Builders of sack-packing lines for feed, fertiliser and cement plants need a palletizing robot arm with a sack gripper. Today people stack the sacks by hand, up to 50 kg each. The line builder puts the arm into its own cell, tests it, takes the cell apart and rebuilds it at the plant, so all cables and air must unplug at the foot. The gripper must come off in one piece, because some customers will fit their own.

The halls are dusty. Sacks are paper or woven plastic, and many leak air. They arrive on a roller table that the line builder makes to suit the gripper. The control cabinet is separate. The arm stands on the cell's 1,200 mm plinth, between pallets on several sides.

The maker expects to sell 150 a year. It is a medium-sized machine works with machining, sheet-metal, welding and painting shops. Its region offers foundries of every kind, forges, moulders, extruders, gear cutters, and dealers in drives, bearings and pneumatics.

| Need | Target or limit |
|---|---|
| Sack | up to 50 kg, 900 x 400 mm, 100 to 200 mm thick |
| Reach, waist axis to tool axis | 3,100 mm |
| Rate | 1,000 sacks/h close in, 600 at full reach |
| Stack height above the floor | 2,600 mm |
| Swing about the waist | at least ±140° |
| Mass with gripper, without cabinet | at most 1,600 kg |
| Foot | at most 1,000 x 1,050 mm |
| Supply | 380 V three-phase, 12.5 kW; air at 5 to 6 bar |
| Tool face | ISO 9409-1-160-6-M10 |
| Power or air lost | arm stays up, sack stays held |
| Runaway about the waist | halted mechanically |
| Works cost without cabinet | at most €25,000 |

# The design

**What a sack at 3.1 m asks of the joints**

1. **Load cases.** I allow 105 kg for the gripper, 39 for the wrist, 73 for forearm and rod, and 152 for the elbow with its drive. With the sack, 419 kg hang on the lower arm's head: 419 x 9.81 x 1.13 m = 4,640 N m at the shoulder. The links' own weight brings that to about 5,500. The elbow sees up to about 3,070 N m. These are estimates until the parts are weighed.

**Keeping the sack level without a motor**

2. **Four driven axes and two parallelograms.** A six-axis arm would need a driven wrist pitch. Wrist, gripper and sack, 194 kg at 240 mm, put 457 N m on it at rest, more than the 412 N m reducer of the tool axis can carry. That means another large drive, and the cost aim rules it out. Instead, lower arm and rear link keep the elbow housing level, and forearm and upper rod keep the wrist level.

3. **Link offsets.** The rear link's pivots lie 455 mm behind and 225 above the lower arm's. Over 45° back to 90° forward, the two pivot lines stay at least 162 mm apart, so the linkage never nears its dead point. Both links bow outward for clearance. The upper rod keeps 16° from its dead point with the forearm 15° up.

4. **Elbow drive at the elbow.** A motor in the turret with a crank and rod would lighten the arm. But at full reach lower arm and forearm lie level, and a crank parallel to the forearm would then pass no torque. The drive therefore sits in the elbow housing.

**Four drives**

5. **Motor and reducer sizes.** The rating is the lesser of the motor through its gearing at 80 % and the reducer's own.

| Axis | Drive | Rated | Asked |
|---|---|---|---|
| Waist | 4 kW, 147.5:1 | 3,000 N m, peak 7,800 | 0.62 s to 110°/s at peak, with about 2,500 kg m² |
| Shoulder | 4 kW, 192.75:1 | 3,900 N m | 3,100 with balancer, about 60° forward |
| Elbow | 4 kW, 171:1 | 3,100 N m | 3,070 |
| Tool | 1.5 kW, 57:1 | 325 N m | about 210, to bring some 16 kg m² to 300°/s in 0.4 s |

6. **A gas spring at the shoulder.** Unaided, 5,500 N m exceeds the rating. At full reach the spring gives 24 kN x 0.14 m, or about 3,400 N m. A counterweight at 0.5 m would need 690 kg and break the mass limit.

7. **Shoulder reducer chosen by tilt.** Links and spring stand beside its bearing. I estimate 10 to 10.9 kN m at the waist's peak torque, against 11 allowed.

8. **Hollow waist.** The harness rises on the axis through an 80 mm lined bore and twists over about 1.3 m. The motor stands 180 mm off centre and drives through a 28:116 gear pair. The gears are hobbed and hardened with unground flanks. Their 0.2 mm of backlash becomes 0.2 / 145 / 35.6 x 3,100 = 0.12 mm at the tool.

**Iron below, aluminium beyond the elbow**

9. **Sand castings.** Turret, lower arm, rear link and elbow housing are ductile iron, and the base is grey iron. Welded hollow links would need formed shells and jigs. A €9,000 pattern over three years adds only €20 a casting. The shapes get 1.5° draft, 3 mm of stock on most machined faces, and cored rooms.

10. **A356 for forearm and wrist.** The elbow has 30 N m to spare, which is 3 kg at 1 m. Iron would overload it.

11. **Upper rod.** A 57 x 3 mm tube carries up to 11 kN. That is 22 MPa over 509 mm².

12. **Pivots.** Each link pivot has two 40 x 80 x 32 taper roller bearings on two trunnions, drawn together by an M16 bolt over a ground spacer. The worst bearing sees an estimated 66 kN against 132 at rest.

**Stopping a runaway**

13. **A pin that bends.** A turret rib meets a 40 mm S355 pin 171° each way. It yields at 40³ / 6 x 345 MPa / 48 mm = 77 kN. Pin and brake should absorb 5.5 kJ, against an estimated 4.6 in the arm at full reach and speed. But a runaway can reach the motor's 3,000 rpm, which is 122°/s at the waist and 4.6 x (122 / 110)² = 5.7 kJ. The brake may also be what failed, and without its 7.4 kN m over 0.24 rad only 3.7 kJ are left. A thicker pin must halt the arm alone, with the motor still driving; its size, and the load on block, rib and shoulder bearing, have to be worked out. Its block comes off with four M20 screws, with the turret in place. Polyurethane buffers end the shoulder's and elbow's travel.

**Holding a sack that leaks air**

14. **Fingers from below.** Suction fails on leaky, dusty sacks, and side clamps squeeze them out of shape. Two racks of eight stainless fingers swing under the sack. The fingers are 504 mm apart inside; the swing arms leave 440 at the top of a 200 mm sack. A press plate travels from 284 down to 84 mm above the fingers.

15. **Rack cylinders.** At full speed and reach the sack pulls outward with 50 x 1.92² x 3.1 = 571 N, about 0.33 m under the rack's shaft: 190 N m. Its weight on the fingers adds about 17, the press plate 14 and the rack's own mass some 40: about 260 in all. An 80 mm cylinder at 5 bar gives 2,513 N x 96 mm = 241 N m, so friction on the sack must take the rest, which is no safe hold. Gathering speed in choice 5's 0.62 s also pulls sideways, with 50 x 1.92 / 0.62 x 3.1 = 480 N. With a sack, the controller must keep its level acceleration, both pulls together, to 7.6 m/s² at any reach. That equals a steady 90°/s at 3.1 m, where 190 x (90 / 110)² + 71 = 198 N m are asked. At 2 rad/s² up to 69°/s, a quarter turn at full reach then takes 1.9 s instead of 1.4.

16. **Stock profile for the frame.** Slotted aluminium profile, sawn bar and cut plate need no tooling, which serves the cost aim.

**Cables and air**

17. **One box at the foot.** Two power sockets and a signal socket have different keys, and air has its own coupling. Leads run unbroken through waist and lower arm, then by conduit through the forearm to wrist and gripper.

**Lifting**

18. **Forks right through.** The arm moves with its cell, so one truck must be able to lift it. Forks set across the cable duct would strike the pedestal about 190 mm into their pockets, and the arm might tip. The four pockets therefore let forks run along the duct, 728 mm apart between centres, and pass the 590 mm pedestal with 19 mm to spare on each side. They take forks of 100 x 40 mm, at least 1 m long. This makes the foot 90 mm wider and 15 kg heavier. With the arm folded as drawn, I estimate 208 kg m forward of the waist's axis, from gripper, wrist, forearm and shoulder drive, and 116 behind it, from elbow, rear link and spring. That puts the centre of mass (208 - 116) / 1,405 = 0.065 m off the axis, well between the forks. The waist is first turned a quarter, so that elbow and gripper lie to the sides and clear the truck's mast.

**Making**

- Sand cast and machined: base, fork pockets, turret, links, forearm, elbow and wrist housings, covers over wrist and cables.
- Turned: adapters, sleeve, pins, spacers, rod eyes, tool flange.
- Cut from sheet or plate, bent where needed: connector box, brackets, rack plates.
- Sawn and drilled: profile, rails, tie bars.
- Bought: motors, reducers, bearings, seals, gas spring, cylinders, valves, connectors.

**Assembly and service**

1. Fit pockets, cable sleeve and connector box to the base.
2. Fit the waist reducer to the turret, set both on the base, then add stop, harness trunk, floor cover and motor.
3. Fit shoulder drive, lower arm and rear link.
4. Pin the elbow housing to both links; add its motor and the forearm.
5. Build the wrist on the bench, pin it on, fit the upper rod.
6. Pin in the gas spring empty, then charge it.
7. Draw the harness on through the arm, grease, and zero each axis with 6 mm gauge pins.
8. Hang the finished gripper by eight screws from above.

**Check against the brief**

The thicker stop pin isn't in the model below yet, and it can't be released without it.

- Sack size: met, by the clearances above. 50 kg: not shown, as the elbow has only 1 % to spare on estimated masses. Its torque must be worked out from weighed parts, then tested.
- Reach: met, 250 + 1,130 + 1,480 + 240 = 3,100 mm.
- Rate: to be tested. The controller must scale acceleration to the pose, and choice 15's limit takes 0.5 s of the 6 s for each sack at full reach.
- Stack: met. Fingers reach 1,611 mm above the foot, and an estimated 1,510 as they open over a pallet corner; 1,400 is needed. The lowest layer, on a 150 mm pallet, is in reach out to about 2,550 mm.
- Swing: met, ±160°.
- Mass: met on estimate, 1,405 kg.
- Foot: met, about 900 x 1,040 mm.
- Supply: not shown. Motor ratings add up to 13.5 kW, and the waist alone gives 7,800 x 1.92 = 15 kW for a moment as it reaches full speed. The power over the hardest cycle has to be worked out. The controller must cap it at 12.5 kW, unless the buyer confirms that the supply bears such peaks; then to be tested.
- Tool face: met.
- Power or air lost: brakes hold 9.6 kN m at the shoulder and 8.5 at the elbow. The rack valve has two coils and a non-return inlet. Met by design at rest; at full reach and speed the racks are 19 N m short without choice 15's limit, and more while the waist gathers speed. If power fails at 90°/s there, the brake slows the sack by 7.4 / 2.5 x 3.1 = 9.2 m/s². With the outward 7.6 that makes 11.9, and asks 190 x 11.9 / 11.4 + 71 = 269 N m of the cylinder's 241. The air shut in both cylinders must then give by 9 % before it holds: 13 mm at the piston, some 50 at the fingers, which reach 140 under a centred sack. What is left under one that has slid aside has to be worked out. Leakage and the hold on the sack at full speed and in such a stop to be tested.
- Runaway: not met, with or without the brake, until choice 13 is changed; then to be tested.
- Unplugging at the foot, gripper off in one piece: met, though the gripper's signal lead must be unwired in its terminal box.
- Dust: seals and bellows to be tested.
- Cost: not costed; parts and work must be priced against the €25,000 before release. Choices 2, 9 and 16 serve it.

Still open: the elbow's 1 % torque margin and the shoulder bearing's thin tilt margin, which both rest on estimates. Once the parts are weighed, I must reckon both loads anew. If they exceed the ratings, the elbow needs a larger reducer or a lighter gripper, and the waist a lower peak torque. Shoulder and elbow need a joint limit in the controller to keep the wrist off turret and floor. Some screw heads on the cable hood and wrist cover bear on cast skin. The roller table must leave gaps at the fingers' 173 mm pitch.

design.py (build123d, millimetres) builds the pieces and their assembly, and ends with product, the parts list, where each made piece names the folder of its shop programs. Its other words: bodies: what moves as one, the first standing still; joins: how the copies of a body hold; joints: a tree, each at 0 in the pose drawn; stops: copies that meet at the end of a range; loops: pins that close a linkage; couples: gears, screws, belts and cables; springs: their two ends; cables: drawn only; order: each copy with the way it comes from, and how far; show: about six seconds of the product at work; stands: false if it is held, hung or bolted down; mounted: what a wall, door or bench holds; yearly: how many are made in a year; spec: the ratings, loads, sizes and flows of such a product; drives: what moves each axis; tools: tool points with their payload; unit: two parts of one bought reducer or screw. Part 1 of 6:

FILE: design.py
"""Four-axis palletizing robot, reach 3100, with a pneumatic fork gripper for sacks."""

import math
from bisect import bisect
from dataclasses import dataclass, replace
from functools import cache
from itertools import accumulate

from build123d import *


# ---------------------------------------------------------------- kinds of feature

@dataclass(frozen=True)
class Holes:
    """Like holes from one face, whose z points out of the metal. A tapped hole is named by its thread."""
    name: str
    face: Plane
    spots: list
    d: float
    depth: float
    kind: str = "drilled"  # or tapped, reamed
    through: bool = False
    counterbore: tuple = ()  # diameter, depth
    countersink: float = 0
    fine: float = 0  # the pitch, if it isn't coarse

    @property
    def pitch(self):
        return self.fine or COARSE[self.d]

    @property
    def drill(self):
        return {"drilled": self.d, "reamed": self.d - 0.3}.get(self.kind) or round(self.d - self.pitch + 0.01, 1)

    @property
    def drilled_depth(self):
        return self.depth + (0 if self.through or self.kind == "drilled" else 0.5 if self.kind == "reamed" else 2.5 * self.pitch)

    def places(self, lift=0):
        return [self.face.location * Pos(x, y, lift) for x, y in self.spots]


@dataclass(frozen=True)
class Seat:
    """A machined round recess or bore, from its floor upward. cored: the hole that is there; skin: the metal on its floor; fit: H7, with a lead-in; sealed: an O-ring enters it;
    in_line: it is bored in one pass with its mate."""
    name: str
    floor: Plane
    d: float
    high: float
    cored: float = 0
    skin: float = 3
    fit: bool = False
    sealed: bool = False
    in_line: bool = False

    @property
    def lead_in(self):
        """Its length, and its angle to the axis."""
        return SEAL_LEAD_IN if self.sealed else (LEAD_IN, 45)


@dataclass(frozen=True)
class Groove:
    """An O-ring's groove in a machined floor; middle: its mean diameter."""
    name: str
    floor: Plane
    middle: float


@dataclass(frozen=True)
class Flat:
    """A faced pad, inside a rectangle about its floor's origin."""
    name: str
    floor: Plane
    long: float
    wide: float
    high: float = 3


@dataclass(frozen=True)
class Lugs:
    """Cast on at the parting, to clamp a casting to the machine's table. The last cut takes them off, but for a low stub. spots: each stub's x and y, and the way out."""
    parting: float
    spots: list

    def frames(self):
        return [up(self.parting, (x, y)).rotated((0, 0, angle)) for x, y, angle in self.spots]


@dataclass(frozen=True)
class Reducer:
    """A two-stage cycloidal reducer. Its output face lies on z = 0 and its case behind that."""
    name: str
    ratio: float
    long: float
    flange: float
    front: float
    seat: float
    pilot: float
    case_circle: float
    case_screw: int
    case_count: int
    output: float
    output_circle: float
    output_screw: int
    output_count: int
    dowel_at: float
    output_seal: float
    bore: float
    kilograms: tuple  # case, carrier, input


@dataclass(frozen=True)
class Motor:
    """An AC servo motor with brake and encoder. Its flange lies on z = 0 and its shaft points up."""
    name: str
    square: float
    flange: float
    pilot: float
    circle: float
    screw: int
    shaft: float
    shaft_long: float
    key: tuple  # width, reach from the axis
    stator_end: float
    brake_end: float
    encoder_end: float
    hub: float  # of the gear on its shaft
    end_screw: int
    kilograms: tuple  # stator, rotor, brake, encoder


def polar(radius, angle, about=(0, 0)):
    return (about[0] + radius * math.cos(math.radians(angle)), about[1] + radius * math.sin(math.radians(angle)))


def ring(circle, count, start=0, about=(0, 0)):
    return [polar(circle / 2, start + 360 * k / count, about) for k in range(count)]


def grid(xs, ys):
    return [(x, y) for x in xs for y in ys]


def rounded_box(long, wide, corner, at=(0, 0)):
    return [(at[0] + sx * (long / 2 - corner), at[1] + sy * (wide / 2 - corner), corner) for sx, sy in ((-1, -1), (1, -1), (1, 1), (-1, 1))]


def up(z, at=(0, 0)):
    return Plane((*at, z), x_dir=(1, 0, 0), z_dir=(0, 0, 1))


def down(z, at=(0, 0)):
    return Plane((*at, z), x_dir=(1, 0, 0), z_dir=(0, 0, -1))


def near(y, at=(0, 0)):
    """A face that looks to -y, at (x, z)."""
    return Plane((at[0], y, at[1]), x_dir=(1, 0, 0), z_dir=(0, -1, 0))


def far(y, at=(0, 0)):
    return Plane((at[0], y, at[1]), x_dir=(1, 0, 0), z_dir=(0, 1, 0))


def plus(a, b):
    return (a[0] + b[0], a[1] + b[1])


def swung(angle, *circles):
    """Circles (x, y, radius), turned about the origin."""
    return [(*polar(y, angle + 90, polar(x, angle)), radius) for x, y, radius in circles]


# ---------------------------------------------------------------- sizes: general

COARSE = {3: 0.5, 4: 0.7, 5: 0.8, 6: 1, 8: 1.25, 10: 1.5, 12: 1.75, 16: 2, 20: 2.5}
CLEAR = {3: 3.4, 4: 4.5, 5: 5.5, 6: 6.6, 8: 9, 10: 11, 12: 13.5, 16: 17.5, 20: 22}
CAP_HEAD = {4: 7, 5: 8.5, 6: 10, 8: 13, 10: 16, 12: 18, 16: 24, 20: 30}
DRAFT = 1.5
TAPER = math.tan(math.radians(DRAFT))
STOCK = 3  # on cast faces that are machined
BLEND = 8  # where a casting's bosses and lugs meet its body
LEAD_IN = 0.8
PLAY = 0.04  # off the shaft of a sliding fit
PILOT_PLAY = 0.02  # off each of the pilots that centre a motor on its reducer
CORD, GROOVE_DEEP, GROOVE_WIDE = 3, 2.3, 4  # O-rings are squeezed 23 % and fill 77 % of their grooves
SEAL_LEAD_IN = (2.5, 30)
GRIP = 0.03  # off the bore that grips a bearing's outer ring: N7
DOWEL, DOWEL_LONG, DOWEL_DEEP = 10, 25, 12  # a dowel is shut in between two blind holes, reamed so deep
DOWEL_SHANK, DOWEL_HEAD, DOWEL_LAND, DOWEL_WAIST = 10.04, 9.95, 1.6, 8
GAUGE, GAUGE_DEEP, GAUGE_AT = 6, 10, 51  # a gauge pin enters an axis's two reamed holes at its zero only; in a pivot they lie this far from the axis
LUG, LUG_ROOT = (46, 26, 14), 8  # a clamping lug: long, wide, thick; and how far it reaches into the wall
PRINT = 40  # how far a core reaches out into the sand

# ---------------------------------------------------------------- sizes: skeleton, as (x, z)

SHOULDER = (-250, 690)
LOWER_ARM, FOREARM = 1130, 1480
ELBOW_RISE = 260  # from the lower arm's head pin to axis 3
LINK_OFFSET = (455, 225)  # from the lower arm's pivots to the rear link's
ROD_OFFSET = (-335, 205)  # from the forearm's pivots to the upper rod's
WRIST_REACH, WRIST_DROP = 240, 240
LINK_PLANE = 90  # y of lower arm, rear link and elbow housing
ROD_PLANE = 182
BALANCER_PLANE = -80
BASE_TURN, LEAN_BACK, DROOP = 4, 33, 28
WAIST_RANGE, SHOULDER_RANGE, ELBOW_RANGE, TOOL_RANGE = (-160, 160), (-45, 90), (-110, 15), (-360, 360)

LINK_FOOT = plus(SHOULDER, LINK_OFFSET)
ARM_HEAD = polar(LOWER_ARM, 90 - LEAN_BACK, SHOULDER)
LINK_HEAD = plus(ARM_HEAD, LINK_OFFSET)
ELBOW = plus(ARM_HEAD, (0, ELBOW_RISE))
WRIST = polar(FOREARM, 180 + DROOP, ELBOW)
TOOL_AXIS = WRIST[0] - WRIST_REACH
BALANCER_FOOT = plus(LINK_FOOT, (0, -165))
BALANCER_ON_LINK = (512, -155)

# ---------------------------------------------------------------- sizes: drives

WAIST_REDUCER = Reducer("hollow cycloidal reducer RV-320C, 35.6 to 1, 3136 N m", 35.6, 130, 440, 45, 75, 380, 410, 12, 12, 310, 250, 16, 12, 127, 218, 150, (36, 37, 6))
# Balancer and links lie beside the shoulder's bearing. At full reach they tilt it with 5.5 kN m at rest, and with 10 to 10.9 kN m at the waist's peak torque.
SHOULDER_REDUCER = Reducer("cycloidal reducer RV-500N, 192.75 to 1, 4900 N m, tilting moment 11 kN m", 192.75, 137.5, 325, 35, 65, 284, 304, 12, 28, 240, 190, 16, 12, 97, 218, 38, (24, 32, 0.8))
ELBOW_REDUCER = Reducer("cycloidal reducer RV-320E, 171 to 1, 3136 N m", 171, 125, 325, 30, 60, 284, 304, 12, 16, 240, 190, 16, 12, 97, 218, 38, (19, 25, 0.8))
TOOL_REDUCER = Reducer("cycloidal reducer RV-40E, 57 to 1, 412 N m", 57, 76, 190, 16, 40, 160, 175, 8, 16, 135, 70, 12, 6, 52, 126, 26, (4, 5.1, 0.25))
CASE_SETBACK = 8  # from the output face to the case
CASE_GROOVE_AT = 12  # the O-ring on a case's pilot, behind its flange
CRANK_WAYS, CRANK_WAY, GALLERY = ring(180, 3), 20, (204, 3)  # grease passes the waist reducer by its crank bores, from a recess in its output face
MAIN_MOTOR = Motor("AC servo motor 180, 4 kW, 400 V 10 A, 25.5 N m, 1500 rpm rated, 3000 top, with 24 V brake of 50 N m, thermal protector and absolute encoder", 180, 20, 114.3, 200, 12, 35, 70, (10, 20.5), 115, 210, 262, 50, 12, (13, 6.5, 4.5, 0.6))
TOOL_MOTOR = Motor("AC servo motor 130, 1.5 kW, 400 V 4 A, 7.2 N m, 2000 rpm rated, 3000 top, with 24 V brake of 12 N m, thermal protector and absolute encoder", 130, 12, 110, 145, 8, 22, 50, (6, 13.5), 90, 140, 178, 35, 8, (4.6, 2.2, 1.8, 0.4))
MOTOR_PILOT_HIGH, MOTOR_COLLAR, INPUT_WEB = 4, 6, 9
MOTOR_GAP = 65  # from a motor's flange to the back of its reducer
SOCKET, SOCKET_HIGH, PLUG, PLUG_LONG = 23, 12, 28, 42  # M23 motor connectors
CONDUIT, CONDUIT_BORE, GLAND_LONG = 30, 24, 16  # conduits and their fittings are divisible, and close round leads that have their plugs on
CONDUIT_THREAD, CONDUIT_PITCH, CONDUIT_THREAD_LONG, CONDUIT_FLATS, CONDUIT_NECK, CONDUIT_GRIP, CONDUIT_STOP = 40, 1.5, 12, 46, 38, 24, 6  # the thread's core of 38.5 passes a plug beside a lead
SWIVEL_FOOT, SWIVEL_BEND = 12, 35
ARM_BUNDLE, LEAD_PAIR, LEAD_BEND = 34, 21, 40  # across the six leads to the elbow, and across one motor's two; their least radius
GROMMET_SQUEEZE, GROMMET_SNUG, GROMMET_FLANGE = 3, 1, (10, 3)  # over its hole: a cast one, a drilled one; and its flange

# The harness: each lead's diameter, and its lane in the bundle that rises through the waist.
PAIR_LANES, RING_LANE, CONDUIT_LANE = ((0, -4), (0, 6.5)), 11, 7.1
LEADS = {name: (d, polar(RING_LANE, 60 * k - 90)) for k, (name, d) in enumerate((("air", 10), ("tool power", 9), ("tool encoder", 8), ("gripper signal", 7), ("elbow encoder", 8), ("elbow power", 12)))}
LEADS |= {"waist power": (12, polar(19.6, -59)), "waist encoder": (8, polar(16.3, 1)), "shoulder power": (12, polar(20.5, -118)), "shoulder encoder": (8, polar(17.2, 174))}
# The trunk of all ten twists on the waist's axis, by 125 degrees a metre at most, between a clip in the base's duct and one in the tower.
TRUNK, TRUNK_MIDDLE, TRUNK_CLIP_SCREW = 45, -5, 37
CLIP_WALL, CLIP_WIDE, CLIP_FOOT = 2.8, 15, 2.2
TRUNK_CLIP_HIGH = TRUNK / 2 + CLIP_WALL

ADAPTER, ADAPTER_THICK = 246, 30
ADAPTER_SPIGOT, ADAPTER_SPIGOT_LONG, ADAPTER_BORE = 150, 14, 56
ADAPTER_CIRCLE, ADAPTER_SEAT = 218, 254
ADAPTER_GROOVE_AT = 37
MOTOR_SEAL, TOOL_SEAL, SLEEVE_SEAL = (50, 72, 8), (35, 52, 7), (100, 120, 12)
ADAPTER_HOLES = [
    Holes("flange screws", down(0), ring(ADAPTER_CIRCLE, 4), CLEAR[12], ADAPTER_THICK, through=True),
    Holes("motor screws", down(0), ring(MAIN_MOTOR.circle, 4, 45), MAIN_MOTOR.screw, ADAPTER_THICK, "tapped", through=True),
]

MODULE, GEAR_TEETH, PINION_TEETH, BACKLASH = 2.5, 116, 28, 0.1
GEAR_CENTRES = MODULE * (GEAR_TEETH + PINION_TEETH) / 2
WAIST_MOTOR_ANGLE = -60
WAIST_MOTOR = polar(GEAR_CENTRES, WAIST_MOTOR_ANGLE)
GEAR_WIDE, GEAR_BORE, GEAR_WEB, GEAR_RIM, GEAR_CIRCLE = 30, 130, 14, 250, 164
GEAR_FLANGE, GEAR_FLANGE_TOP = 190, 146  # on the waist reducer's input, behind its output face
GEAR_HOLES = Holes("input screws", up(GEAR_WEB), ring(GEAR_CIRCLE, 6), CLEAR[8], GEAR_WEB, through=True)
PINION_NECK_AT, PINION_TEETH_AT, PINION_END = 52, 90, 128  # from the motor's flange
PINION_NECK, PINION_RECESS, KEY_ROOM = 62, 51, 0.3

SLEEVE, SLEEVE_BORE, SLEEVE_TOP, SLEEVE_FLANGE, SLEEVE_FLANGE_THICK, SLEEVE_SPIGOT, SLEEVE_GROOVE_AT = 100, 88, 213, 140, 8, 18, -10
SLEEVE_HOLES = Holes("flange screws", up(SLEEVE_FLANGE_THICK), ring(122, 4, 45), CLEAR[6], SLEEVE_FLANGE_THICK, through=True)
LINER_BORE, LINER_FLANGE, LINER_FLANGE_THICK, LINER_PRESS = 80, 96, 5, 0.08

# ---------------------------------------------------------------- sizes: passive pivots

EYE_HALF, GAP_HALF, FORK_HALF, EAR_HALF = 55, 60, 100, 104  # an eye's faces; a fork's gap, spot faces and cast faces
# Taper roller bearings: bore, outside, width in all, inner ring, outer ring, roller, rollers, their lean, apex, apex to roller
PIVOT_BEARING = (40, 80, 32, 32, 25, 9.5, 17, 12, -128.4, 146.6)  # bears 132 kN at rest; the balancer's offset puts up to 66 kN on one in the rear link's foot
ROD_BEARING = (25, 52, 16.25, 15, 13, 6.3, 16, 11.9, -82.9, 93.2)
RACEWAY = 13.85
PIVOT_SEAL, ROD_SEAL = (60, 80, 8), (35, 52, 7)
SEAL_SETBACK = 0.5
PIVOT_SHOULDER, PIVOT_BORE, PIVOT_CORE, EAR_CORE = 14, 68, 62, 52
TRUNNION_FLANGE, TRUNNION_THICK, TRUNNION_RECESS, TRUNNION_RECESS_DEEP, TRUNNION_SPOT = 76, 5, 38, 28, 84
TRUNNION_SHIM = (60.1, 75, 1)  # chosen at assembly, so that the flanges meet the ears as the trunnions meet the bearings
TRUNNION_FACE = FORK_HALF + TRUNNION_SHIM[2]
TRUNNION_SHOULDER, TRUNNION_END = PIVOT_SHOULDER + PIVOT_BEARING[2] - TRUNNION_FACE, 8 - TRUNNION_FACE
SPACER, SPACER_BORE, SPACER_HALF = 50, 40.2, PIVOT_SHOULDER + PIVOT_BEARING[2] - PIVOT_BEARING[3]
SPACER_COLLAR, SPACER_COLLAR_HALF, SPACER_GROOVE = PIVOT_BORE - 1, 12, (PIVOT_BORE - 8, -5, 5)
TIE_BOLT, TIE_BOLT_LONG = 16, 180

ROD_TUBE, ROD_WALL = 57, 3
ROD_EYE, ROD_EYE_HALF, ROD_SHOULDER, ROD_EYE_BORE = 82, 32, 7, 46
BRACKET_FACE, BRACKET_THICK = 140, 20  # y of the faces that carry the rod's pins
ROD_COLLAR = ROD_PLANE - ROD_SHOULDER - ROD_BEARING[2] - BRACKET_FACE
ROD_JOURNAL = 2 * (ROD_SHOULDER + ROD_BEARING[2])
ROD_FLANGE, ROD_FLANGE_THICK = 74, 8  # its seven screws keep a pin's flange shut up to 1000 N m; the rod's 11 kN give 460 N m, and 40 MPa on the horn
ROD_PIN_HOLES = Holes("flange screws", up(ROD_FLANGE_THICK), ring(56, 6), CLEAR[6], ROD_FLANGE_THICK, through=True, countersink=13.5)
PIN_SHORT, PIN_SCREW, PIN_THREAD = 0.5, 12, 24  # a pin ends short of what it carries, so that its screw clamps
ROD_SPACER, ROD_SPACER_BORE, ROD_SPACER_HALF = 32, 25.2, ROD_SHOULDER + ROD_BEARING[2] - ROD_BEARING[3]  # its ends pass inside the bearings' cages
ROD_SPACER_COLLAR, ROD_SPACER_COLLAR_HALF = ROD_EYE_BORE - 2, 5
ROD_CAP_THREAD = 39
WASHER, WASHER_THICK, WASHER_SINK, ROD_CAP_NECK = 50, 9, 27, 10

BALANCER_BEARING = (40, 80, 28)
BALANCER_EYE, BALANCER_EYE_HALF, BALANCER_EYE_LONG, BALANCER_EYE_END, BALANCER_EYE_BORE, BALANCER_STUD = 98, 18, 90, 80, 70, 20
BALANCER_FLOOR = -BALANCER_BEARING[2] / 2  # puts the bearing's middle on the gas spring's axis
BALANCER_BOSS, BALANCER_BOSS_FACE, BALANCER_CORE = 92, -48, 32
BALANCER_PIN_DEEP, BALANCER_BORE_DEEP, BALANCER_FLANGE_THICK, BALANCER_COLLAR, PRESS = 40, 52, 10, 50, 0.05
BALANCER_PIN_HOLES = Holes("flange screws", up(BALANCER_FLANGE_THICK), ring(70, 6), CLEAR[8], BALANCER_FLANGE_THICK, through=True, countersink=18)
BALANCER_COLLAR_LONG = BALANCER_BOSS_FACE - BALANCER_PLANE + BALANCER_FLOOR
BALANCER_EYE_OUTLINE = [(0, 0, BALANCER_EYE / 2), *[(BALANCER_EYE_LONG - 4, way * (BALANCER_EYE_END / 2 - 4), 4) for way in (-1, 1)]]
BALANCER_EYE_THREAD = Holes("gas spring", Plane.YZ.offset(BALANCER_EYE_LONG), [(0, 0)], BALANCER_STUD, 28, "tapped")
GAS_ROD, GAS_BARREL, GAS_NOSE, GAS_PLATE = 45, 88, 70, 108
GAS_PLATE_END, GAS_BARREL_LONG, GAS_NOSE_LONG, GAS_STUD_LONG = 104, 250, 20, 24
GAS_BORE, GAS_PISTON, GAS_TRAVEL = 70, (400, 430), (-75, 50)
BALANCER_HEAD = plus(LINK_FOOT, tuple(Vector(*BALANCER_ON_LINK).rotate(Axis.Z, 90 - LEAN_BACK)))
BALANCER_LONG = math.dist(BALANCER_FOOT, BALANCER_HEAD)
BALANCER_ANGLE = math.degrees(math.atan2(BALANCER_HEAD[1] - BALANCER_FOOT[1], BALANCER_HEAD[0] - BALANCER_FOOT[0]))
GAS_END = BALANCER_LONG - BALANCER_EYE_LONG
GAS_BARREL_FROM = GAS_END - GAS_NOSE_LONG - GAS_BARREL_LONG
BELLOWS_CREST, BELLOWS_ROOT, BELLOWS_FOLDS = 100, 78, 7
CUFF, CUFF_LONG, CUFF_SCREW = 95, 12, (10, 22)  # a band clip holds each end of the bellows
CUFF_SEAT, CUFF_BEAD = 85, 2  # in a groove, behind a bead
BELLOWS_FROM = GAS_PLATE_END + CUFF_LONG + CUFF_BEAD
# Two buffers meet the arm 2 degrees behind its range and 4 ahead of it, and stop it before the links meet or the gas spring goes solid
TOWER_BUFFER, ARM_BUFFER, BUFFER_STUD = (63, 63), (80, 40), (12, 16)  # diameter, length


def eye_seats(at, first=up):
    """Both faces of an eye that carries a pair of taper roller bearings and their seals. The bore between the seats is cut with the first, and centres the second."""
    return [*(seat for face in (up, down) for way in [1 if face is up else -1] for seat in (
        Seat("eye face", face(way * EYE_HALF, at), 128, STOCK, PIVOT_CORE),
        Seat("bearing seat", face(way * PIVOT_SHOULDER, at), PIVOT_BEARING[1] - GRIP, EYE_HALF - PIVOT_SHOULDER, PIVOT_CORE, 0, True))),
        Seat("through bore", first(0, at).offset(-PIVOT_SHOULDER - 1), PIVOT_BORE, 2 * PIVOT_SHOULDER + 1, PIVOT_CORE, 0)]


def fork_seats(first, second):
    """The spot faces and the bores of both ears of a fork; first and second are the faces."""
    high = FORK_HALF - GAP_HALF + 2
    return [seat for face in (first, second) for seat in (
        Seat("trunnion spot face", face, TRUNNION_SPOT, 9, EAR_CORE, 9),
        Seat("trunnion bore", face.offset(-high), PIVOT_SEAL[0], high, EAR_CORE, 0, True, in_line=True))]


def case_spots(reducer):
    return ring(reducer.case_circle, reducer.case_count, 180 / reducer.case_count)


def case_holes(reducer, face):
    return Holes("reducer case screws", face, case_spots(reducer), reducer.case_screw, reducer.case_screw + 11, "tapped")


def output_holes(reducer, face, grip):
    """The screws and the dowel that hold a piece on a reducer's output; face bears the screws' heads."""
    output = Plane(face.offset(-grip).origin, x_dir=face.x_dir, z_dir=-face.z_dir)
    return [Holes("reducer output screws", face, ring(reducer.output_circle, reducer.output_count, 180 / reducer.output_count), CLEAR[reducer.output_screw], grip, through=True),
            Holes("reducer dowel", output, [(reducer.dowel_at, 0)], DOWEL, DOWEL_DEEP, "reamed", countersink=DOWEL + 2 * LEAD_IN)]


def output_groove(reducer, floor):
    """Shuts the grease in at a reducer's output; the screws inside it go in with sealant under their heads."""
    return Groove("output seal", floor, reducer.output_seal)


def adapter_seats(face, high, wall, d=ADAPTER_SEAT):
    return [Seat("adapter seat", face, d, high, ADAPTER_SPIGOT - 2 * STOCK),
            Seat("adapter bore", face.offset(-wall - 1), ADAPTER_SPIGOT, wall + 1, ADAPTER_SPIGOT - 2 * STOCK, 0, True, True)]


def adapter_holes(face):
    return Holes("adapter screws", face, ring(ADAPTER_CIRCLE, 4), 12, 18, "tapped")


def pin_thread(face, depth=PIN_THREAD):
    return Holes("end screw", face, [(0, 0)], PIN_SCREW, depth, "tapped")


def grease_port(at, way, depth):
    return Holes("grease port", Plane(at, z_dir=way), [(0, 0)], 10, depth, "tapped", through=True, fine=1)


def eye_port(at, radius, angle, inside=PIVOT_BORE):
    """Leads grease in between an eye's two bearings; it leaves past the seals, whose lips point outward."""
    return grease_port((*polar(radius, angle, at), 0), (*polar(1, angle), 0), radius - inside / 2 + 1)


def radial(radius, angle, z):
    return Plane((*polar(radius, angle), z), z_dir=(*polar(1, angle), 0))


def gauge_hole(face, through=0):
    """through: the wall that it passes, if it isn't blind."""
    return Holes("zero gauge", face, [(0, 0)], GAUGE, through or GAUGE_DEEP, "reamed", bool(through))


def balancer_seats(face):
    return [Seat("balancer boss", face, BALANCER_BOSS + 6, STOCK, BALANCER_CORE), Seat("balancer pin bore", face.offset(-BALANCER_BORE_DEEP), BALANCER_BEARING[0], BALANCER_BORE_DEEP, BALANCER_CORE, 0, True)]


def balancer_holes(face):
    return Holes("balancer pin screws", face, BALANCER_PIN_HOLES.spots, 8, 18, "tapped")


def rod_pin_holes(face):
    """The bore that centres a rod's pin, and the threads under its flange."""
    return [Holes("rod pin", face, [(0, 0)], ROD_BEARING[0], BRACKET_THICK, "reamed", through=True, countersink=ROD_BEARING[0] + 1.5), Holes("rod pin screws", face, ROD_PIN_HOLES.spots, 6, 14, "tapped")]


def conduit_thread(face, depth):
    return Holes("conduit fitting", face, [(0, 0)], CONDUIT_THREAD, depth, "tapped", through=True, fine=CONDUIT_PITCH)


def buffer_thread(face, depth):
    return Holes("buffer stud", face, [(0, 0)], BUFFER_STUD[0], depth, "tapped", through=True)


def box_inside(inset):
    """The connector box's section, this far inside the middle of its hood's sheet."""
    top, rear = (inset * math.tan(math.radians(angle / 2)) for angle in (BOX_SLOPE, 90 - BOX_SLOPE))
    return [(BOX_FRONT + inset, 0), (BOX_REAR - inset, 0), (BOX_REAR - inset, BOX_LOW - rear), (BOX_FRONT + BOX_TOP - top, BOX_HIGH - inset), (BOX_FRONT + inset, BOX_HIGH - inset)]


# ---------------------------------------------------------------- sizes: base

FOOT, FOOT_CORNER, FOOT_UNDER, FOOT_PARTING, FOOT_TOP, FOOT_PADS = (780, 1040), 60, 7, 10, 37, 40
ANCHORS = grid((-345, 345), (-443, 443)) + grid((-355, 355), (-190, 190))
PEDESTAL, PEDESTAL_TOP, PEDESTAL_ROOM, PEDESTAL_CEILING = 576, 192, 536, 155
WAIST_FACE, OUTPUT_PILOT = 190, 4
DUCT_END, DUCT_WIDE, DUCT_TOP, DUCT_WALL = 505, 280, 100, 16
DUCT_HOLE, DUCT_HOLE_AT = (96, 100), (410, 45)
POCKET, POCKET_AT, POCKET_ARCH = (306, 140, 112), (250, 364), (186, 56)  # forks of 100 x 40 run along the duct, and pass the pedestal
POCKET_SHOULDER, POCKET_HEEL, POCKET_SCOOP = (66, 50), 46, 24  # each shoulder slopes so far along and down; the corners toward the pedestal are cut off, and the outer face is hollowed
POCKET_WALL, POCKET_HOLLOW, POCKET_SCREWS, POCKET_GRIP = 18, 196, 122, 30
POCKET_FEET = [(sx * POCKET_AT[0], sy * POCKET_AT[1] + dy) for sx in (-1, 1) for sy in (-1, 1) for dy in (-POCKET_SCREWS, POCKET_SCREWS)]
POCKET_HOLES = Holes("foot screws", up(POCKET[2]), grid((-POCKET_SCREWS, POCKET_SCREWS), (0,)), CLEAR[16], POCKET[2], through=True, counterbore=(26, POCKET[2] - POCKET_GRIP))
STOP_AT, STOP_FACE, STOP_TOP, STOP_BLOCK = (-264, 0), -232, 180, (70, 260, 70)
STOP_PIN, STOP_PIN_DEEP, STOP_PIN_HIGH, STOP_BUFFER = 40, STOP_BLOCK[2], 80, (60, 80)
STOP_WALL, STOP_PAD, STOP_PAD_WIDE = 18, 40, 280  # the pedestal's wall behind the flat, and behind the block
STOP_THREADS = Holes("stop screws", Plane((STOP_FACE, 0, 142), x_dir=(0, 1, 0), z_dir=(-1, 0, 0)), grid((-110, -65, 65, 110), (0,)), 20, STOP_PAD, "tapped", through=True)
STOP_HOLES = [replace(STOP_THREADS, face=STOP_THREADS.face.offset(STOP_BLOCK[0]), d=CLEAR[20], depth=STOP_BLOCK[0], kind="drilled"),
              Holes("stop pin", up(STOP_TOP), [STOP_AT], STOP_PIN, STOP_PIN_DEEP, "reamed", through=True, countersink=STOP_PIN + 2 * LEAD_IN)]
STOP_FLAT = Flat("stop flat", up(STOP_TOP - STOP_BLOCK[2], (STOP_FACE - 11, 0)).rotated((0, 0, -90)), 380, 22, PEDESTAL_TOP - STOP_TOP + STOP_BLOCK[2])
ZERO_ANGLE, ZERO_SEAT, ZERO_BLOCK, ZERO_BLOCK_FROM, ZERO_POINTER, WAIST_GAUGE_AT = 201, 182, (132, 60, 10), 198, (18, 76), 228
ZERO_HOLES = [Holes("block screws", up(ZERO_BLOCK[2]), grid((214,), (-16, 16)), CLEAR[8], ZERO_BLOCK[2], through=True, countersink=18),
              gauge_hole(radial(ZERO_BLOCK_FROM + ZERO_BLOCK[0] + ZERO_POINTER[0], 0, WAIST_GAUGE_AT - ZERO_SEAT), ZERO_POINTER[0])]
# A sheet shuts the pedestal and the duct from below, and the harness's slack lies over it
FLOOR_COVER, FLOOR_COVER_THICK, FLOOR_COVER_END = 584, 2, 503
FLOOR_SCREWS = [*ring(564, 8, 0)[1:], *grid((300, 470), (-130, 130))]
FLOOR_COVER_HOLES = Holes("screws", down(0), FLOOR_SCREWS, CLEAR[5], FLOOR_COVER_THICK, through=True)

BOX_SHEET, BOX_BEND = 2, 2
BOX_FRONT, BOX_REAR, BOX_WIDE, BOX_FOOT = 348, 478, 260, 23
BOX_HIGH, BOX_TOP, BOX_SLOPE = 155, 22, 42
BOX_LOW = round(BOX_HIGH - (BOX_REAR - BOX_FRONT - BOX_TOP) * math.tan(math.radians(BOX_SLOPE)))
BOX_SCREWS = grid((BOX_FRONT - 14, BOX_REAR + 14), (-100, 100))
TRAY_WIDE, TRAY_SCREWS = 248, grid((BOX_FRONT + 18, BOX_REAR - 18), (-18, 100))
GASKET, GASKET_SET, TAPE, TAPE_SET = 2, 1.6, (12, 3), 2  # a rubber sheet under the box, and foam tape between hood and tray: free and squeezed
LEAD_ENTRY, LEAD_ENTRY_LONG, LEAD_ENTRY_AT = 68, 10, (412, 40)
DUCT_CLIP_AT = Plane((300, LEAD_ENTRY_AT[1] - TRUNK_MIDDLE, 63), x_dir=(0, 1, 0), z_dir=(0, 0, -1))  # on a boss under the duct's roof
DUCT_CLIP_THREAD = Holes("clip screw", DUCT_CLIP_AT, [(-TRUNK_CLIP_SCREW, 0)], 6, 12, "tapped")
# The earth stud stands in the base's bare pad, locked by a nut on the iron; gasket and tray have a window round it, so that only metal is clamped
EARTH_AT, EARTH_WINDOW, EARTH_STUD_LONG, EARTH_STUD_DEEP = (413, -22), 22, 25, 8
EARTH_NUT, EARTH_WASHER, EARTH_SPRING = (6, 10, 5.2), (6.4, 12, 1.6), (6.4, 14, 1.5)  # the conical washer lies flat once it is tight
EARTH_HOLE, EARTH_PALM, EARTH_THICK, EARTH_LONG, EARTH_TUBE, EARTH_BORE, EARTH_BARREL = 6.4, 12, 1.7, 25, 5.5, 3.8, 8  # tubular lug 6 mm2, M6
TRAY_PORTS, TRAY_SOCKET = [(384, 38), (440, 38), (384, 94)], 40  # x, z: power for shoulder and elbow, power for waist and tool, signals
SOCKET_CODINGS, SOCKET_KEY = (80, 160, 250), 3  # degrees from each socket's main key to its second, so that no plug enters another's socket
BOARD, BOARD_AT, BOARD_LIFT = (100, 70, 1.6), (413, -75), 8
BOARD_SCREWS, BOARD_HOLE, BOARD_PLUG = grid((-44, 44), (-29, 29)), 3.2, (0, 26)
CELL_AT, CELL_PADS, CELL_PEG_HOLE = (0, -14), 52, 2.64  # AA holder
CELL_PEGS = [plus(CELL_AT, (way * 23.25, -way * 6)) for way in (-1, 1)]
BOX_LINE = [(BOX_FRONT - BOX_FOOT, BOX_SHEET / 2), (BOX_FRONT, BOX_SHEET / 2), (BOX_FRONT, BOX_HIGH), (BOX_FRONT + BOX_TOP, BOX_HIGH),
            (BOX_REAR, BOX_LOW), (BOX_REAR, BOX_SHEET / 2), (BOX_REAR + BOX_FOOT, BOX_SHEET / 2)]
BOX_HOLES = Holes("foot screws", up(BOX_SHEET), BOX_SCREWS, CLEAR[6], BOX_SHEET, through=True)
TRAY_LINE = [(way * (TRAY_WIDE - BOX_SHEET) / 2, z) for way, z in ((-1, BOX_HIGH), (-1, BOX_SHEET / 2), (1, BOX_SHEET / 2), (1, BOX_HIGH))]
TRAY_WALL = box_inside(BOX_SHEET / 2 + TAPE_SET)
TRAY_HOLES = [Holes("floor screws", up(BOX_SHEET), TRAY_SCREWS, CLEAR[6], BOX_SHEET, through=True),
              Holes("standoffs", up(BOX_SHEET), [plus(BOARD_AT, at) for at in BOARD_SCREWS], 4.2, BOX_SHEET, through=True),
              Holes("earth window", up(BOX_SHEET), [EARTH_AT], EARTH_WINDOW, BOX_SHEET, through=True),
              Holes("lead entry", up(BOX_SHEET), [LEAD_ENTRY_AT], LEAD_ENTRY, BOX_SHEET, through=True)]
TRAY_PORT_HOLES = [Holes("socket", far(TRAY_WIDE / 2, at), [(0, 0)], TRAY_SOCKET + 0.5, BOX_SHEET, through=True) for at in TRAY_PORTS]
AIR_PORT_AT = (440, 38)  # in the duct's far wall
AIR_PORT = Holes("air coupling", Plane((AIR_PORT_AT[0], DUCT_WIDE / 2 - (AIR_PORT_AT[1] - FOOT_PARTING) * TAPER, AIR_PORT_AT[1]), z_dir=(0, 1, TAPER)), [(0, 0)], 20, DUCT_WALL + 5, "tapped", through=True, fine=1.5)
# Each reducer is greased from a nipple on its output side, with the plug on its motor side taken out, so that the new grease drives the old through it.
# The waist's nipple sits in the pedestal's far wall, and a tube leads from there to the reducer's underside
WAIST_NIPPLE = grease_port((0, PEDESTAL / 2 - 1.5, 110), (0, 1, 0), 18)
WAIST_FEED = grease_port((0, 88, PEDESTAL_CEILING + 10), (0, 0, -1), WAIST_FACE - PEDESTAL_CEILING - 10)

BASE_SEATS = [
    *[Seat("floor pad", down(0, at), 66, STOCK) for at in ANCHORS],
    Seat("screw ring", down(PEDESTAL_CEILING + STOCK), 284, STOCK, 210),
    Seat("reducer pad", up(WAIST_FACE + OUTPUT_PILOT), 350, STOCK, SLEEVE - 2 * STOCK),
    Seat("reducer pilot", up(WAIST_FACE), WAIST_REDUCER.output, OUTPUT_PILOT, SLEEVE - 2 * STOCK, OUTPUT_PILOT, True),
    Seat("sleeve bore", up(PEDESTAL_CEILING + 8), SLEEVE, WAIST_FACE - PEDESTAL_CEILING - 8, SLEEVE - 2 * STOCK, 0, True, True),
    output_groove(WAIST_REDUCER, up(WAIST_FACE)),
    Seat("zero block seat", up(ZERO_SEAT, polar(235, ZERO_ANGLE)), 110, PEDESTAL_TOP - ZERO_SEAT, 0, PEDESTAL_TOP - ZERO_SEAT),
    *[Seat("anchor spot face", up(FOOT_TOP - 2, at), 44, 2, 0, 2) for at in ANCHORS],
]
BASE_FLATS = [*[Flat("pocket pad", up(FOOT_PADS, (x + math.copysign(10, x), y)), 104, 58) for x, y in POCKET_FEET], Flat("connector box pad", up(DUCT_TOP, (415, 0)), 200, 300)]
# The foot is levelled by screws in these threads, before its anchors are drawn tight
JACKING_THREADS = Holes("jacking threads", up(FOOT_TOP), grid((-45, 45), (-440, 440)) + grid((-350,), (-100, 100)), 10, FOOT_TOP - FOOT_UNDER, "tapped", through=True)
BASE_HOLES = [
    *output_holes(WAIST_REDUCER, down(PEDESTAL_CEILING + STOCK), WAIST_FACE - PEDESTAL_CEILING - STOCK),
    Holes("sleeve screws", up(WAIST_FACE), SLEEVE_HOLES.spots, 6, 14, "tapped"),
    Holes("anchors M20", up(FOOT_TOP - 2), ANCHORS, CLEAR[20], FOOT_TOP - 2, through=True),
    Holes("pocket screws", up(FOOT_PADS), POCKET_FEET, 16, FOOT_PADS - FOOT_UNDER, "tapped", through=True),
    Holes("zero block screws", up(ZERO_SEAT).rotated((0, 0, ZERO_ANGLE)), ZERO_HOLES[0].spots, 8, 17, "tapped"),
    Holes("floor cover screws", down(FOOT_UNDER), FLOOR_SCREWS, 5, 10, "tapped"),
    Holes("connector box screws", up(DUCT_TOP), [*BOX_SCREWS, *TRAY_SCREWS], 6, 10, "tapped"),
    Holes("earth stud", up(DUCT_TOP), [EARTH_AT], 6, EARTH_STUD_DEEP + 2, "tapped"),
    JACKING_THREADS, STOP_THREADS, DUCT_CLIP_THREAD, AIR_PORT, WAIST_NIPPLE, WAIST_FEED,
]

# ---------------------------------------------------------------- sizes: turret

DRUM, DRUM_WALL, SKIRT, SKIRT_TOP, DECK_RIM, DECK_CROWN, DECK_UNDER = 640, 14, PEDESTAL_TOP + 3, 241, 411, 424, 390
WAIST_SEAT, WAIST_RING, WAIST_RING_TOP = WAIST_FACE + WAIST_REDUCER.seat, 460, 305
WAIST_MOTOR_SEAT, WAIST_MOTOR_PAD, PLATFORM, PLATFORM_UNDER, PLATFORM_TOP = 430, 238, 330, 285, 441
SLEEVE_SEAL_SEAT = 400
# The harness leaves the waist on its axis, through an acetal bush with rounded mouths, into a chimney in the tower's near wall
EXIT_BUSH, EXIT_BORE, EXIT_FROM, EXIT_TOP, EXIT_ROUND = 84, 68, SLEEVE_SEAL_SEAT + 12, 432, 5
CHIMNEY, CHIMNEY_WALL, CHIMNEY_EAVES, CHIMNEY_TOP = EXIT_BUSH - 2 * STOCK, 13, 515, 562
TOWER_CLIP_AT = near(TRUNK_CLIP_HIGH, (0, 455))  # its foot lies on a post, and is screwed on through the hand hole
TOWER_CLIP_THREAD = Holes("clip screw", far(TRUNK_CLIP_HIGH - CLIP_FOOT, (-TRUNK_CLIP_SCREW, TOWER_CLIP_AT.origin.Z)), [(0, 0)], 6, 12, "tapped")
BARREL, BARREL_FRONT, BARREL_RIM, BARREL_RING, BARREL_RING_FRONT = 410, -165, 5, 310, -190
SHOULDER_SEAT = -SHOULDER_REDUCER.seat
SHOULDER_MOTOR_SEAT = ADAPTER_THICK - SHOULDER_REDUCER.long - MOTOR_GAP
BARREL_ROOM = 336
HOUSING_WALL = 29  # between a motor's adapter and its reducer's grease room; the adapter's screw holes end in it
CHEEK_FRONT, TOWER_WALL, TOWER_GAP_FLOOR = -18, 16, 828
TOWER_FLOOR = 426
# Outlines are taut round circles (x, z, radius), anticlockwise; a negative radius is a hollow.
CHEEK = [(-200, 420, 20), (232, 420, 24), (330, 580, -90), (*LINK_FOOT, 90), (-30, 1045, -170), (-85, 870, -40), (-140, 810, 40)]  # it pulls at the barrel's rim, and runs into it by a fillet
TOWER = [(-50, 420, 24), (226, 420, 24), (330, 580, -94), (*LINK_FOOT, 86), (90, 830, 30), (-160, 640, -145), (-50, 490, 24)]
NECK = [(-270, 410, 30), (-75, 410, 30), (-85, 640, 36), (*SHOULDER, 150), (-352, 462, -44)]
NOSE = [(-400, 510, 6), (-292, 462, 12), (-290, 590, 20)]  # points forward, under the barrel
NECK_FRONT, NOSE_FRONT = -148, -134
NECK_POCKET, NOSE_POCKET = [(-262, 440, 12), (-105, 440, 12), (-92, 560, 12), (-270, 520, 12)], [(-354, 509, 5), (-270, 472, 5), (-270, 540, 5)]  # open toward the lower arm
STOP_RIB, STOP_RIB_THICK = [(238, 228), (310, 228), (310, 320), (205, 320), (205, 270), (238, 270)], 24  # radius, z: ties the reducer's ring to the drum
LEAD_WINDOW = 46  # passes a plug beside a lead
NEAR_WINDOW, HOOD_WINDOW, FAR_WINDOW = (26, 590, LEAD_WINDOW), (210, 492, LEAD_WINDOW), (110, 640, 90)  # cable ways: x, z, diameter
HAND_HOLE = (-6, 476, FAR_WINDOW[2])  # in the tower's far wall
TOWER_BUFFER_AT = Plane((48.7, LINK_PLANE, 794.8), z_dir=(-math.cos(math.radians(18.9)), TAPER, math.sin(math.radians(18.9))))  # on the tower's front
HOOD = [(192, 452, 8), (331, 452, 8), (285, 536, 10), (194, 538, 10)]
HOOD_DEEP, HOOD_WALL, HOOD_POST, HOOD_SCREWS = 56, 4, 14, [(240, 457), (232, 533)]
HOOD_OUTLET = (28, 26)  # a slot, open toward the cheek: the leads' height, its width
HOOD_HOLES = Holes("screws", up(HOOD_DEEP), HOOD_SCREWS, CLEAR[5], HOOD_DEEP, through=True)

TURRET_SEATS = [
    Seat("waist reducer seat", down(WAIST_SEAT), WAIST_RING + 6, STOCK, WAIST_REDUCER.pilot - 2 * STOCK),
    Seat("waist reducer pilot", down(WAIST_RING_TOP + 1), WAIST_REDUCER.pilot, WAIST_RING_TOP + 1 - WAIST_SEAT, WAIST_REDUCER.pilot - 2 * STOCK, 0, True, True),
    Seat("sleeve seal face", down(SLEEVE_SEAL_SEAT - 13), 154, STOCK, SLEEVE + 6),
    Seat("sleeve seal seat", down(SLEEVE_SEAL_SEAT), SLEEVE_SEAL[1], 13, SLEEVE + 6, 0, True),
    Seat("exit bush seat", down(EXIT_TOP), EXIT_BUSH, EXIT_TOP - EXIT_FROM, CHIMNEY, 0, True),
    *adapter_seats(up(WAIST_MOTOR_SEAT, WAIST_MOTOR), STOCK, WAIST_MOTOR_SEAT - DECK_UNDER, WAIST_MOTOR_PAD + 2),
    *adapter_seats(near(SHOULDER_MOTOR_SEAT, SHOULDER), SHOULDER_MOTOR_SEAT - BARREL_RING_FRONT, HOUSING_WALL),
    *balancer_seats(near(BALANCER_BOSS_FACE, BALANCER_FOOT)),
    Seat("shoulder reducer seat", far(SHOULDER_SEAT, SHOULDER), SHOULDER_REDUCER.flange + 6, STOCK, SHOULDER_REDUCER.pilot - 2 * STOCK),
    Seat("shoulder reducer pilot", far(SHOULDER_SEAT - 36, SHOULDER), SHOULDER_REDUCER.pilot, 36, SHOULDER_REDUCER.pilot - 2 * STOCK, 0, True, True),
    *fork_seats(near(LINK_PLANE - FORK_HALF, LINK_FOOT), far(LINK_PLANE + FORK_HALF, LINK_FOOT)),
]

TURRET_HOLES = [
    case_holes(WAIST_REDUCER, down(WAIST_SEAT)),
    balancer_holes(near(BALANCER_BOSS_FACE, BALANCER_FOOT)),
    buffer_thread(TOWER_BUFFER_AT, TOWER_WALL + 4),
    TOWER_CLIP_THREAD,
    adapter_holes(up(WAIST_MOTOR_SEAT, WAIST_MOTOR)),
    adapter_holes(near(SHOULDER_MOTOR_SEAT, SHOULDER)),
    case_holes(SHOULDER_REDUCER, far(SHOULDER_SEAT, SHOULDER)),
    Holes("hood screws", near(CHEEK_FRONT), HOOD_SCREWS, 5, 11, "tapped"),
    gauge_hole(radial(DRUM / 2 + 5, ZERO_ANGLE, WAIST_GAUGE_AT)),
    gauge_hole(far(LINK_PLANE + EAR_HALF, polar(GAUGE_AT, -90, LINK_FOOT)), EAR_HALF - GAP_HALF),  # the shoulder's zero: the links stand upright
]
# The waist's gears have a nipple of their own, which stands on a pipe; a tube leads down from it.
SHOULDER_OUTLET = grease_port((SHOULDER[0], -125, SHOULDER[1] + BARREL / 2 - 3), (0, 0, 1), 36)
WAIST_OUTLET = grease_port((*polar(150, 150), DECK_CROWN - 5), (0, 0, 1), 30)
WAIST_INLET_AT, GREASE_TUBE = down(DECK_UNDER + 2, (130, 100)), 6
WAIST_INLET = [Holes("grease tube", WAIST_INLET_AT, [(0, 0)], GREASE_TUBE + 1, TOWER_FLOOR - DECK_UNDER - 2, through=True), Holes("tube fitting", WAIST_INLET_AT, [(0, 0)], 10, 10, "tapped", fine=1)]
GREASE_PIPE = grease_port((235, 40, 583), (math.cos(math.radians(14)), 0, math.sin(math.radians(14))), 21)
GREASE_PIPE_LONG, GREASE_PIPE_STEM = 120, 30
TURRET_PORTS = [SHOULDER_OUTLET, WAIST_OUTLET, *WAIST_INLET, GREASE_PIPE]

# ---------------------------------------------------------------- sizes: links
# Each link lies along its X, from pivot to pivot, and its Z points to -y. Rows: x, y from and to, z from and to, fullness.

ARM_HUB, ARM_WALL, ARM_EYE = 195, 16, 68
ARM_ROWS = [(-ARM_HUB, -ARM_HUB, ARM_HUB, -80, 80, 5), (90, -172, 205, -80, 80, 5), (200, -102, 205, -79, 79, 5), (300, -54, 195, -77, 77, 4.5), (450, -22, 175, -73, 73, 4.5),
            (600, -14, 152, -68, 68, 4.5), (750, -24, 128, -63, 63, 4.5), (900, -50, 100, -57, 57, 4.5), (1030, -64, 76, -51, 51, 4.5), (LOWER_ARM, -62, 62, -48, 48, 4.5)]
ARM_OUTPUT, ARM_COVER_SEAT, ARM_OPENING, ARM_WINDOW = LINK_PLANE, -88, 250, (880, 28, 66)
HUB_BOSS, HUB_PILOT, HUB_GRIP, HUB_SCREW_RING = 290, 5, 29, 218
HUB_WELL, HUB_WELL_DEEP, HUB_WEB = 120, 4, 18  # a web shuts the hub, between a well on each side
ARM_PAD, ARM_PAD_FACE = (76, 72), -ARM_HUB - 3  # carries the arm's buffer
ARM_COVER, ARM_COVER_THICK, ARM_COVER_HOLE, ARM_COVER_SCREWS = 290, 4, 68, ring(270, 6)
ARM_WINDOW_FACE = -59.5
ARM_SPOTS = [(752, 36, 66, 66), (378, 88, 78, 32)]  # two low round pads on the near face: x, y, z, diameter
ARM_COVER_HOLES = Holes("screws", up(ARM_COVER_THICK), ARM_COVER_SCREWS, CLEAR[6], ARM_COVER_THICK, through=True)
ARM_SEATS = [
    Seat("hub face", up(ARM_OUTPUT + HUB_PILOT), HUB_BOSS + 8, STOCK, HUB_WELL),
    Seat("reducer pilot", up(ARM_OUTPUT), SHOULDER_REDUCER.output, HUB_PILOT, HUB_WELL, HUB_PILOT, True),
    output_groove(SHOULDER_REDUCER, up(ARM_OUTPUT)),
    Flat("buffer pad", up(-ARM_PAD[1] / 2 - 2, (0, ARM_PAD_FACE - 11)), ARM_PAD[0] + 30, 22, ARM_PAD[1] + 4),
    Seat("cover face", down(ARM_COVER_SEAT), HUB_BOSS + 12, STOCK, ARM_OPENING),
    Seat("screw ring", down(ARM_OUTPUT - HUB_GRIP), HUB_SCREW_RING, STOCK, HUB_WELL),
    *eye_seats((LOWER_ARM, 0)),
]
ARM_LUGS = Lugs(0, [*[(*polar(ARM_HUB + 1.5, angle), angle) for angle in (135, 225)], (960, 90, 79), (960, -60, -98)])
ARM_PORTS = [grease_port((0, 0, ARM_OUTPUT - HUB_WELL_DEEP - HUB_WEB), (0, 0, -1), HUB_WEB), eye_port((LOWER_ARM, 0), ARM_EYE, 90)]
ARM_HOLES = [*output_holes(SHOULDER_REDUCER, down(ARM_OUTPUT - HUB_GRIP), HUB_GRIP), Holes("cover screws", down(ARM_COVER_SEAT), ARM_COVER_SCREWS, 6, 14, "tapped"),
             buffer_thread(near(ARM_PAD_FACE), ARM_WALL + 7), *ARM_PORTS]

LINK_WALL, LINK_EYE, LINK_EAR, LINK_GAP_FROM = 11, 68, 75, 940
LINK_ROWS = [(0, -62, 62, -50, 50, 5), (130, -125, 24, -53, 53, 5), (250, -180, -22, -59, 59, 5), (430, -218, -50, -62, 62, 5), (560, -212, -46, -62, 62, 5),
             (700, -184, -27, -64, 64, 5), (840, -152, -2, -78, 78, 5.5), (980, -120, 36, -99, 99, 6), (LOWER_ARM, -70, 69, -100, 100, 6)]
LINK_BOSS_FACE = LINK_PLANE - BALANCER_BOSS_FACE
LINK_POST, LINK_WEB = 80, 14  # the balancer's boss runs on through the hollow to the far wall, and a web ties it to the side wall
LINK_WINDOWS = [(190, -78, 50), (830, -80, 56)]  # x, y, diameter: the core's prints, on the far side
LINK_PADS, LINK_PAD_TURN = [(800, -78, 74, 110, 54, 7), (925, -66, 94, 90, 60, 9)], 10  # two low ovals on the near face: x, y, z, length, width, slope
LINK_SEATS = [
    *eye_seats((0, 0), down),
    *balancer_seats(up(LINK_BOSS_FACE, BALANCER_ON_LINK)),
    *fork_seats(up(FORK_HALF, (LOWER_ARM, 0)), down(-FORK_HALF, (LOWER_ARM, 0))),
]
LINK_PORT = eye_port((0, 0), LINK_EYE, 180)
LINK_HOLES = [balancer_holes(up(LINK_BOSS_FACE, BALANCER_ON_LINK)), gauge_hole(down(-EYE_HALF, (-GAUGE_AT, 0))), LINK_PORT]

ELBOW_DRUM, ELBOW_ROOM, ELBOW_LEDGE, ELBOW_OUTPUT, ELBOW_EAR = 370, 330, 34, 105, 75
ELBOW_SEAT = ELBOW_OUTPUT - ELBOW_REDUCER.seat
ELBOW_MOTOR_SEAT = ELBOW_OUTPUT + ADAPTER_THICK - ELBOW_REDUCER.long - MOTOR_GAP
ELBOW_PIN, TAIL_PIN = (0, -ELBOW_RISE), plus(LINK_OFFSET, (0, -ELBOW_RISE))
EARS = [(*ELBOW_PIN, ELBOW_EAR), (150, -215, -70), (75, -110, 40), (-75, -110, 40), (-150, -215, -70)]
TAIL = [(60, -110, 50), (260, -330, -205), (*TAIL_PIN, 68), (290, 280, -225), (70, 90, 60)]
TAIL_HALF, TAIL_WEB = 54, 16
# Two pockets in each face of the tail, with a rib between them
TAIL_POCKETS = [[(210, -12, 13), (372, -12, 13), (380, 8, 13), (208, 32, 13)], [(182, -106, 13), (380, -80, 13), (372, -58, 13), (202, -58, 13)]]
ROD_ANGLE = math.degrees(math.atan2(ROD_OFFSET[1], ROD_OFFSET[0]))
ROD_LUG_AT, ROD_LUG, ROD_LUG_CIRCLE = polar(262, ROD_ANGLE), 112, 76
BOX_LUG_ANGLE, BOX_LUG_RADIUS, BOX_LUG = 62, 245, 76
BOX_LUG_AT = polar(BOX_LUG_RADIUS, BOX_LUG_ANGLE)
LUG_FRONT, LUG_BACK = 8, LINK_PLANE - BRACKET_FACE + BRACKET_THICK
JUNCTION_BOX, JUNCTION_SCREWS, JUNCTION_WAY = (100, 66, 64), 62, 40  # the leads come in from behind, through the lug
CLIP_AT, CLIP, CLIP_SCREW = (235, -35), 35, 28  # holds the harness on the tail's far rib
# The elbow's stops: a striker behind the forearm carries two buffers. Just beyond the range, one meets a block on the drum's top and the other a block on the near ear,
# and they halt the forearm before the upper rod nears its dead point or the wrist's cover is reached
UPPER_BUFFER, LOWER_BUFFER, ELBOW_BUFFER_LONG, ELBOW_BUFFER_STUD = 40, 50, 30, (10, 16)
ELBOW_BUFFER_Z, ELBOW_OVERRUN = -9, 1.5  # the buffers' plane on the forearm; degrees from the range's end to the touch
UPPER_STOP, LOWER_STOP, UPPER_STOP_RADIUS, LOWER_STOP_RADIUS = 86, 247, 207, 234  # the angle of each block's face, and the buffer's middle on it
ELBOW_STOPS = [swung(UPPER_STOP, (162, -56, 6), (183, -49, -6), (210, -24, 14), (218, -6, 6), (189, 5, -5), (172, 14, 6)),
               swung(LOWER_STOP, (200, 6, 6), (254, 6, 6), (262, 70, 20), (200, 60, 6))]
ELBOW_SEATS = [
    Seat("reducer seat", up(ELBOW_SEAT), ELBOW_REDUCER.flange + 4, STOCK, ELBOW_REDUCER.pilot - 2 * STOCK),
    Seat("reducer pilot", up(ELBOW_SEAT - ELBOW_LEDGE - 1), ELBOW_REDUCER.pilot, ELBOW_LEDGE + 1, ELBOW_REDUCER.pilot - 2 * STOCK, 0, True, True),
    *adapter_seats(down(ELBOW_MOTOR_SEAT), STOCK, HOUSING_WALL),
    *[Seat("lug", face, d + 6, STOCK) for at, d in ((ROD_LUG_AT, ROD_LUG), (BOX_LUG_AT, BOX_LUG)) for face in (up(LUG_FRONT, at), down(LUG_BACK, at))],
    *eye_seats(TAIL_PIN),
    *fork_seats(up(FORK_HALF, ELBOW_PIN), down(-FORK_HALF, ELBOW_PIN)),
]
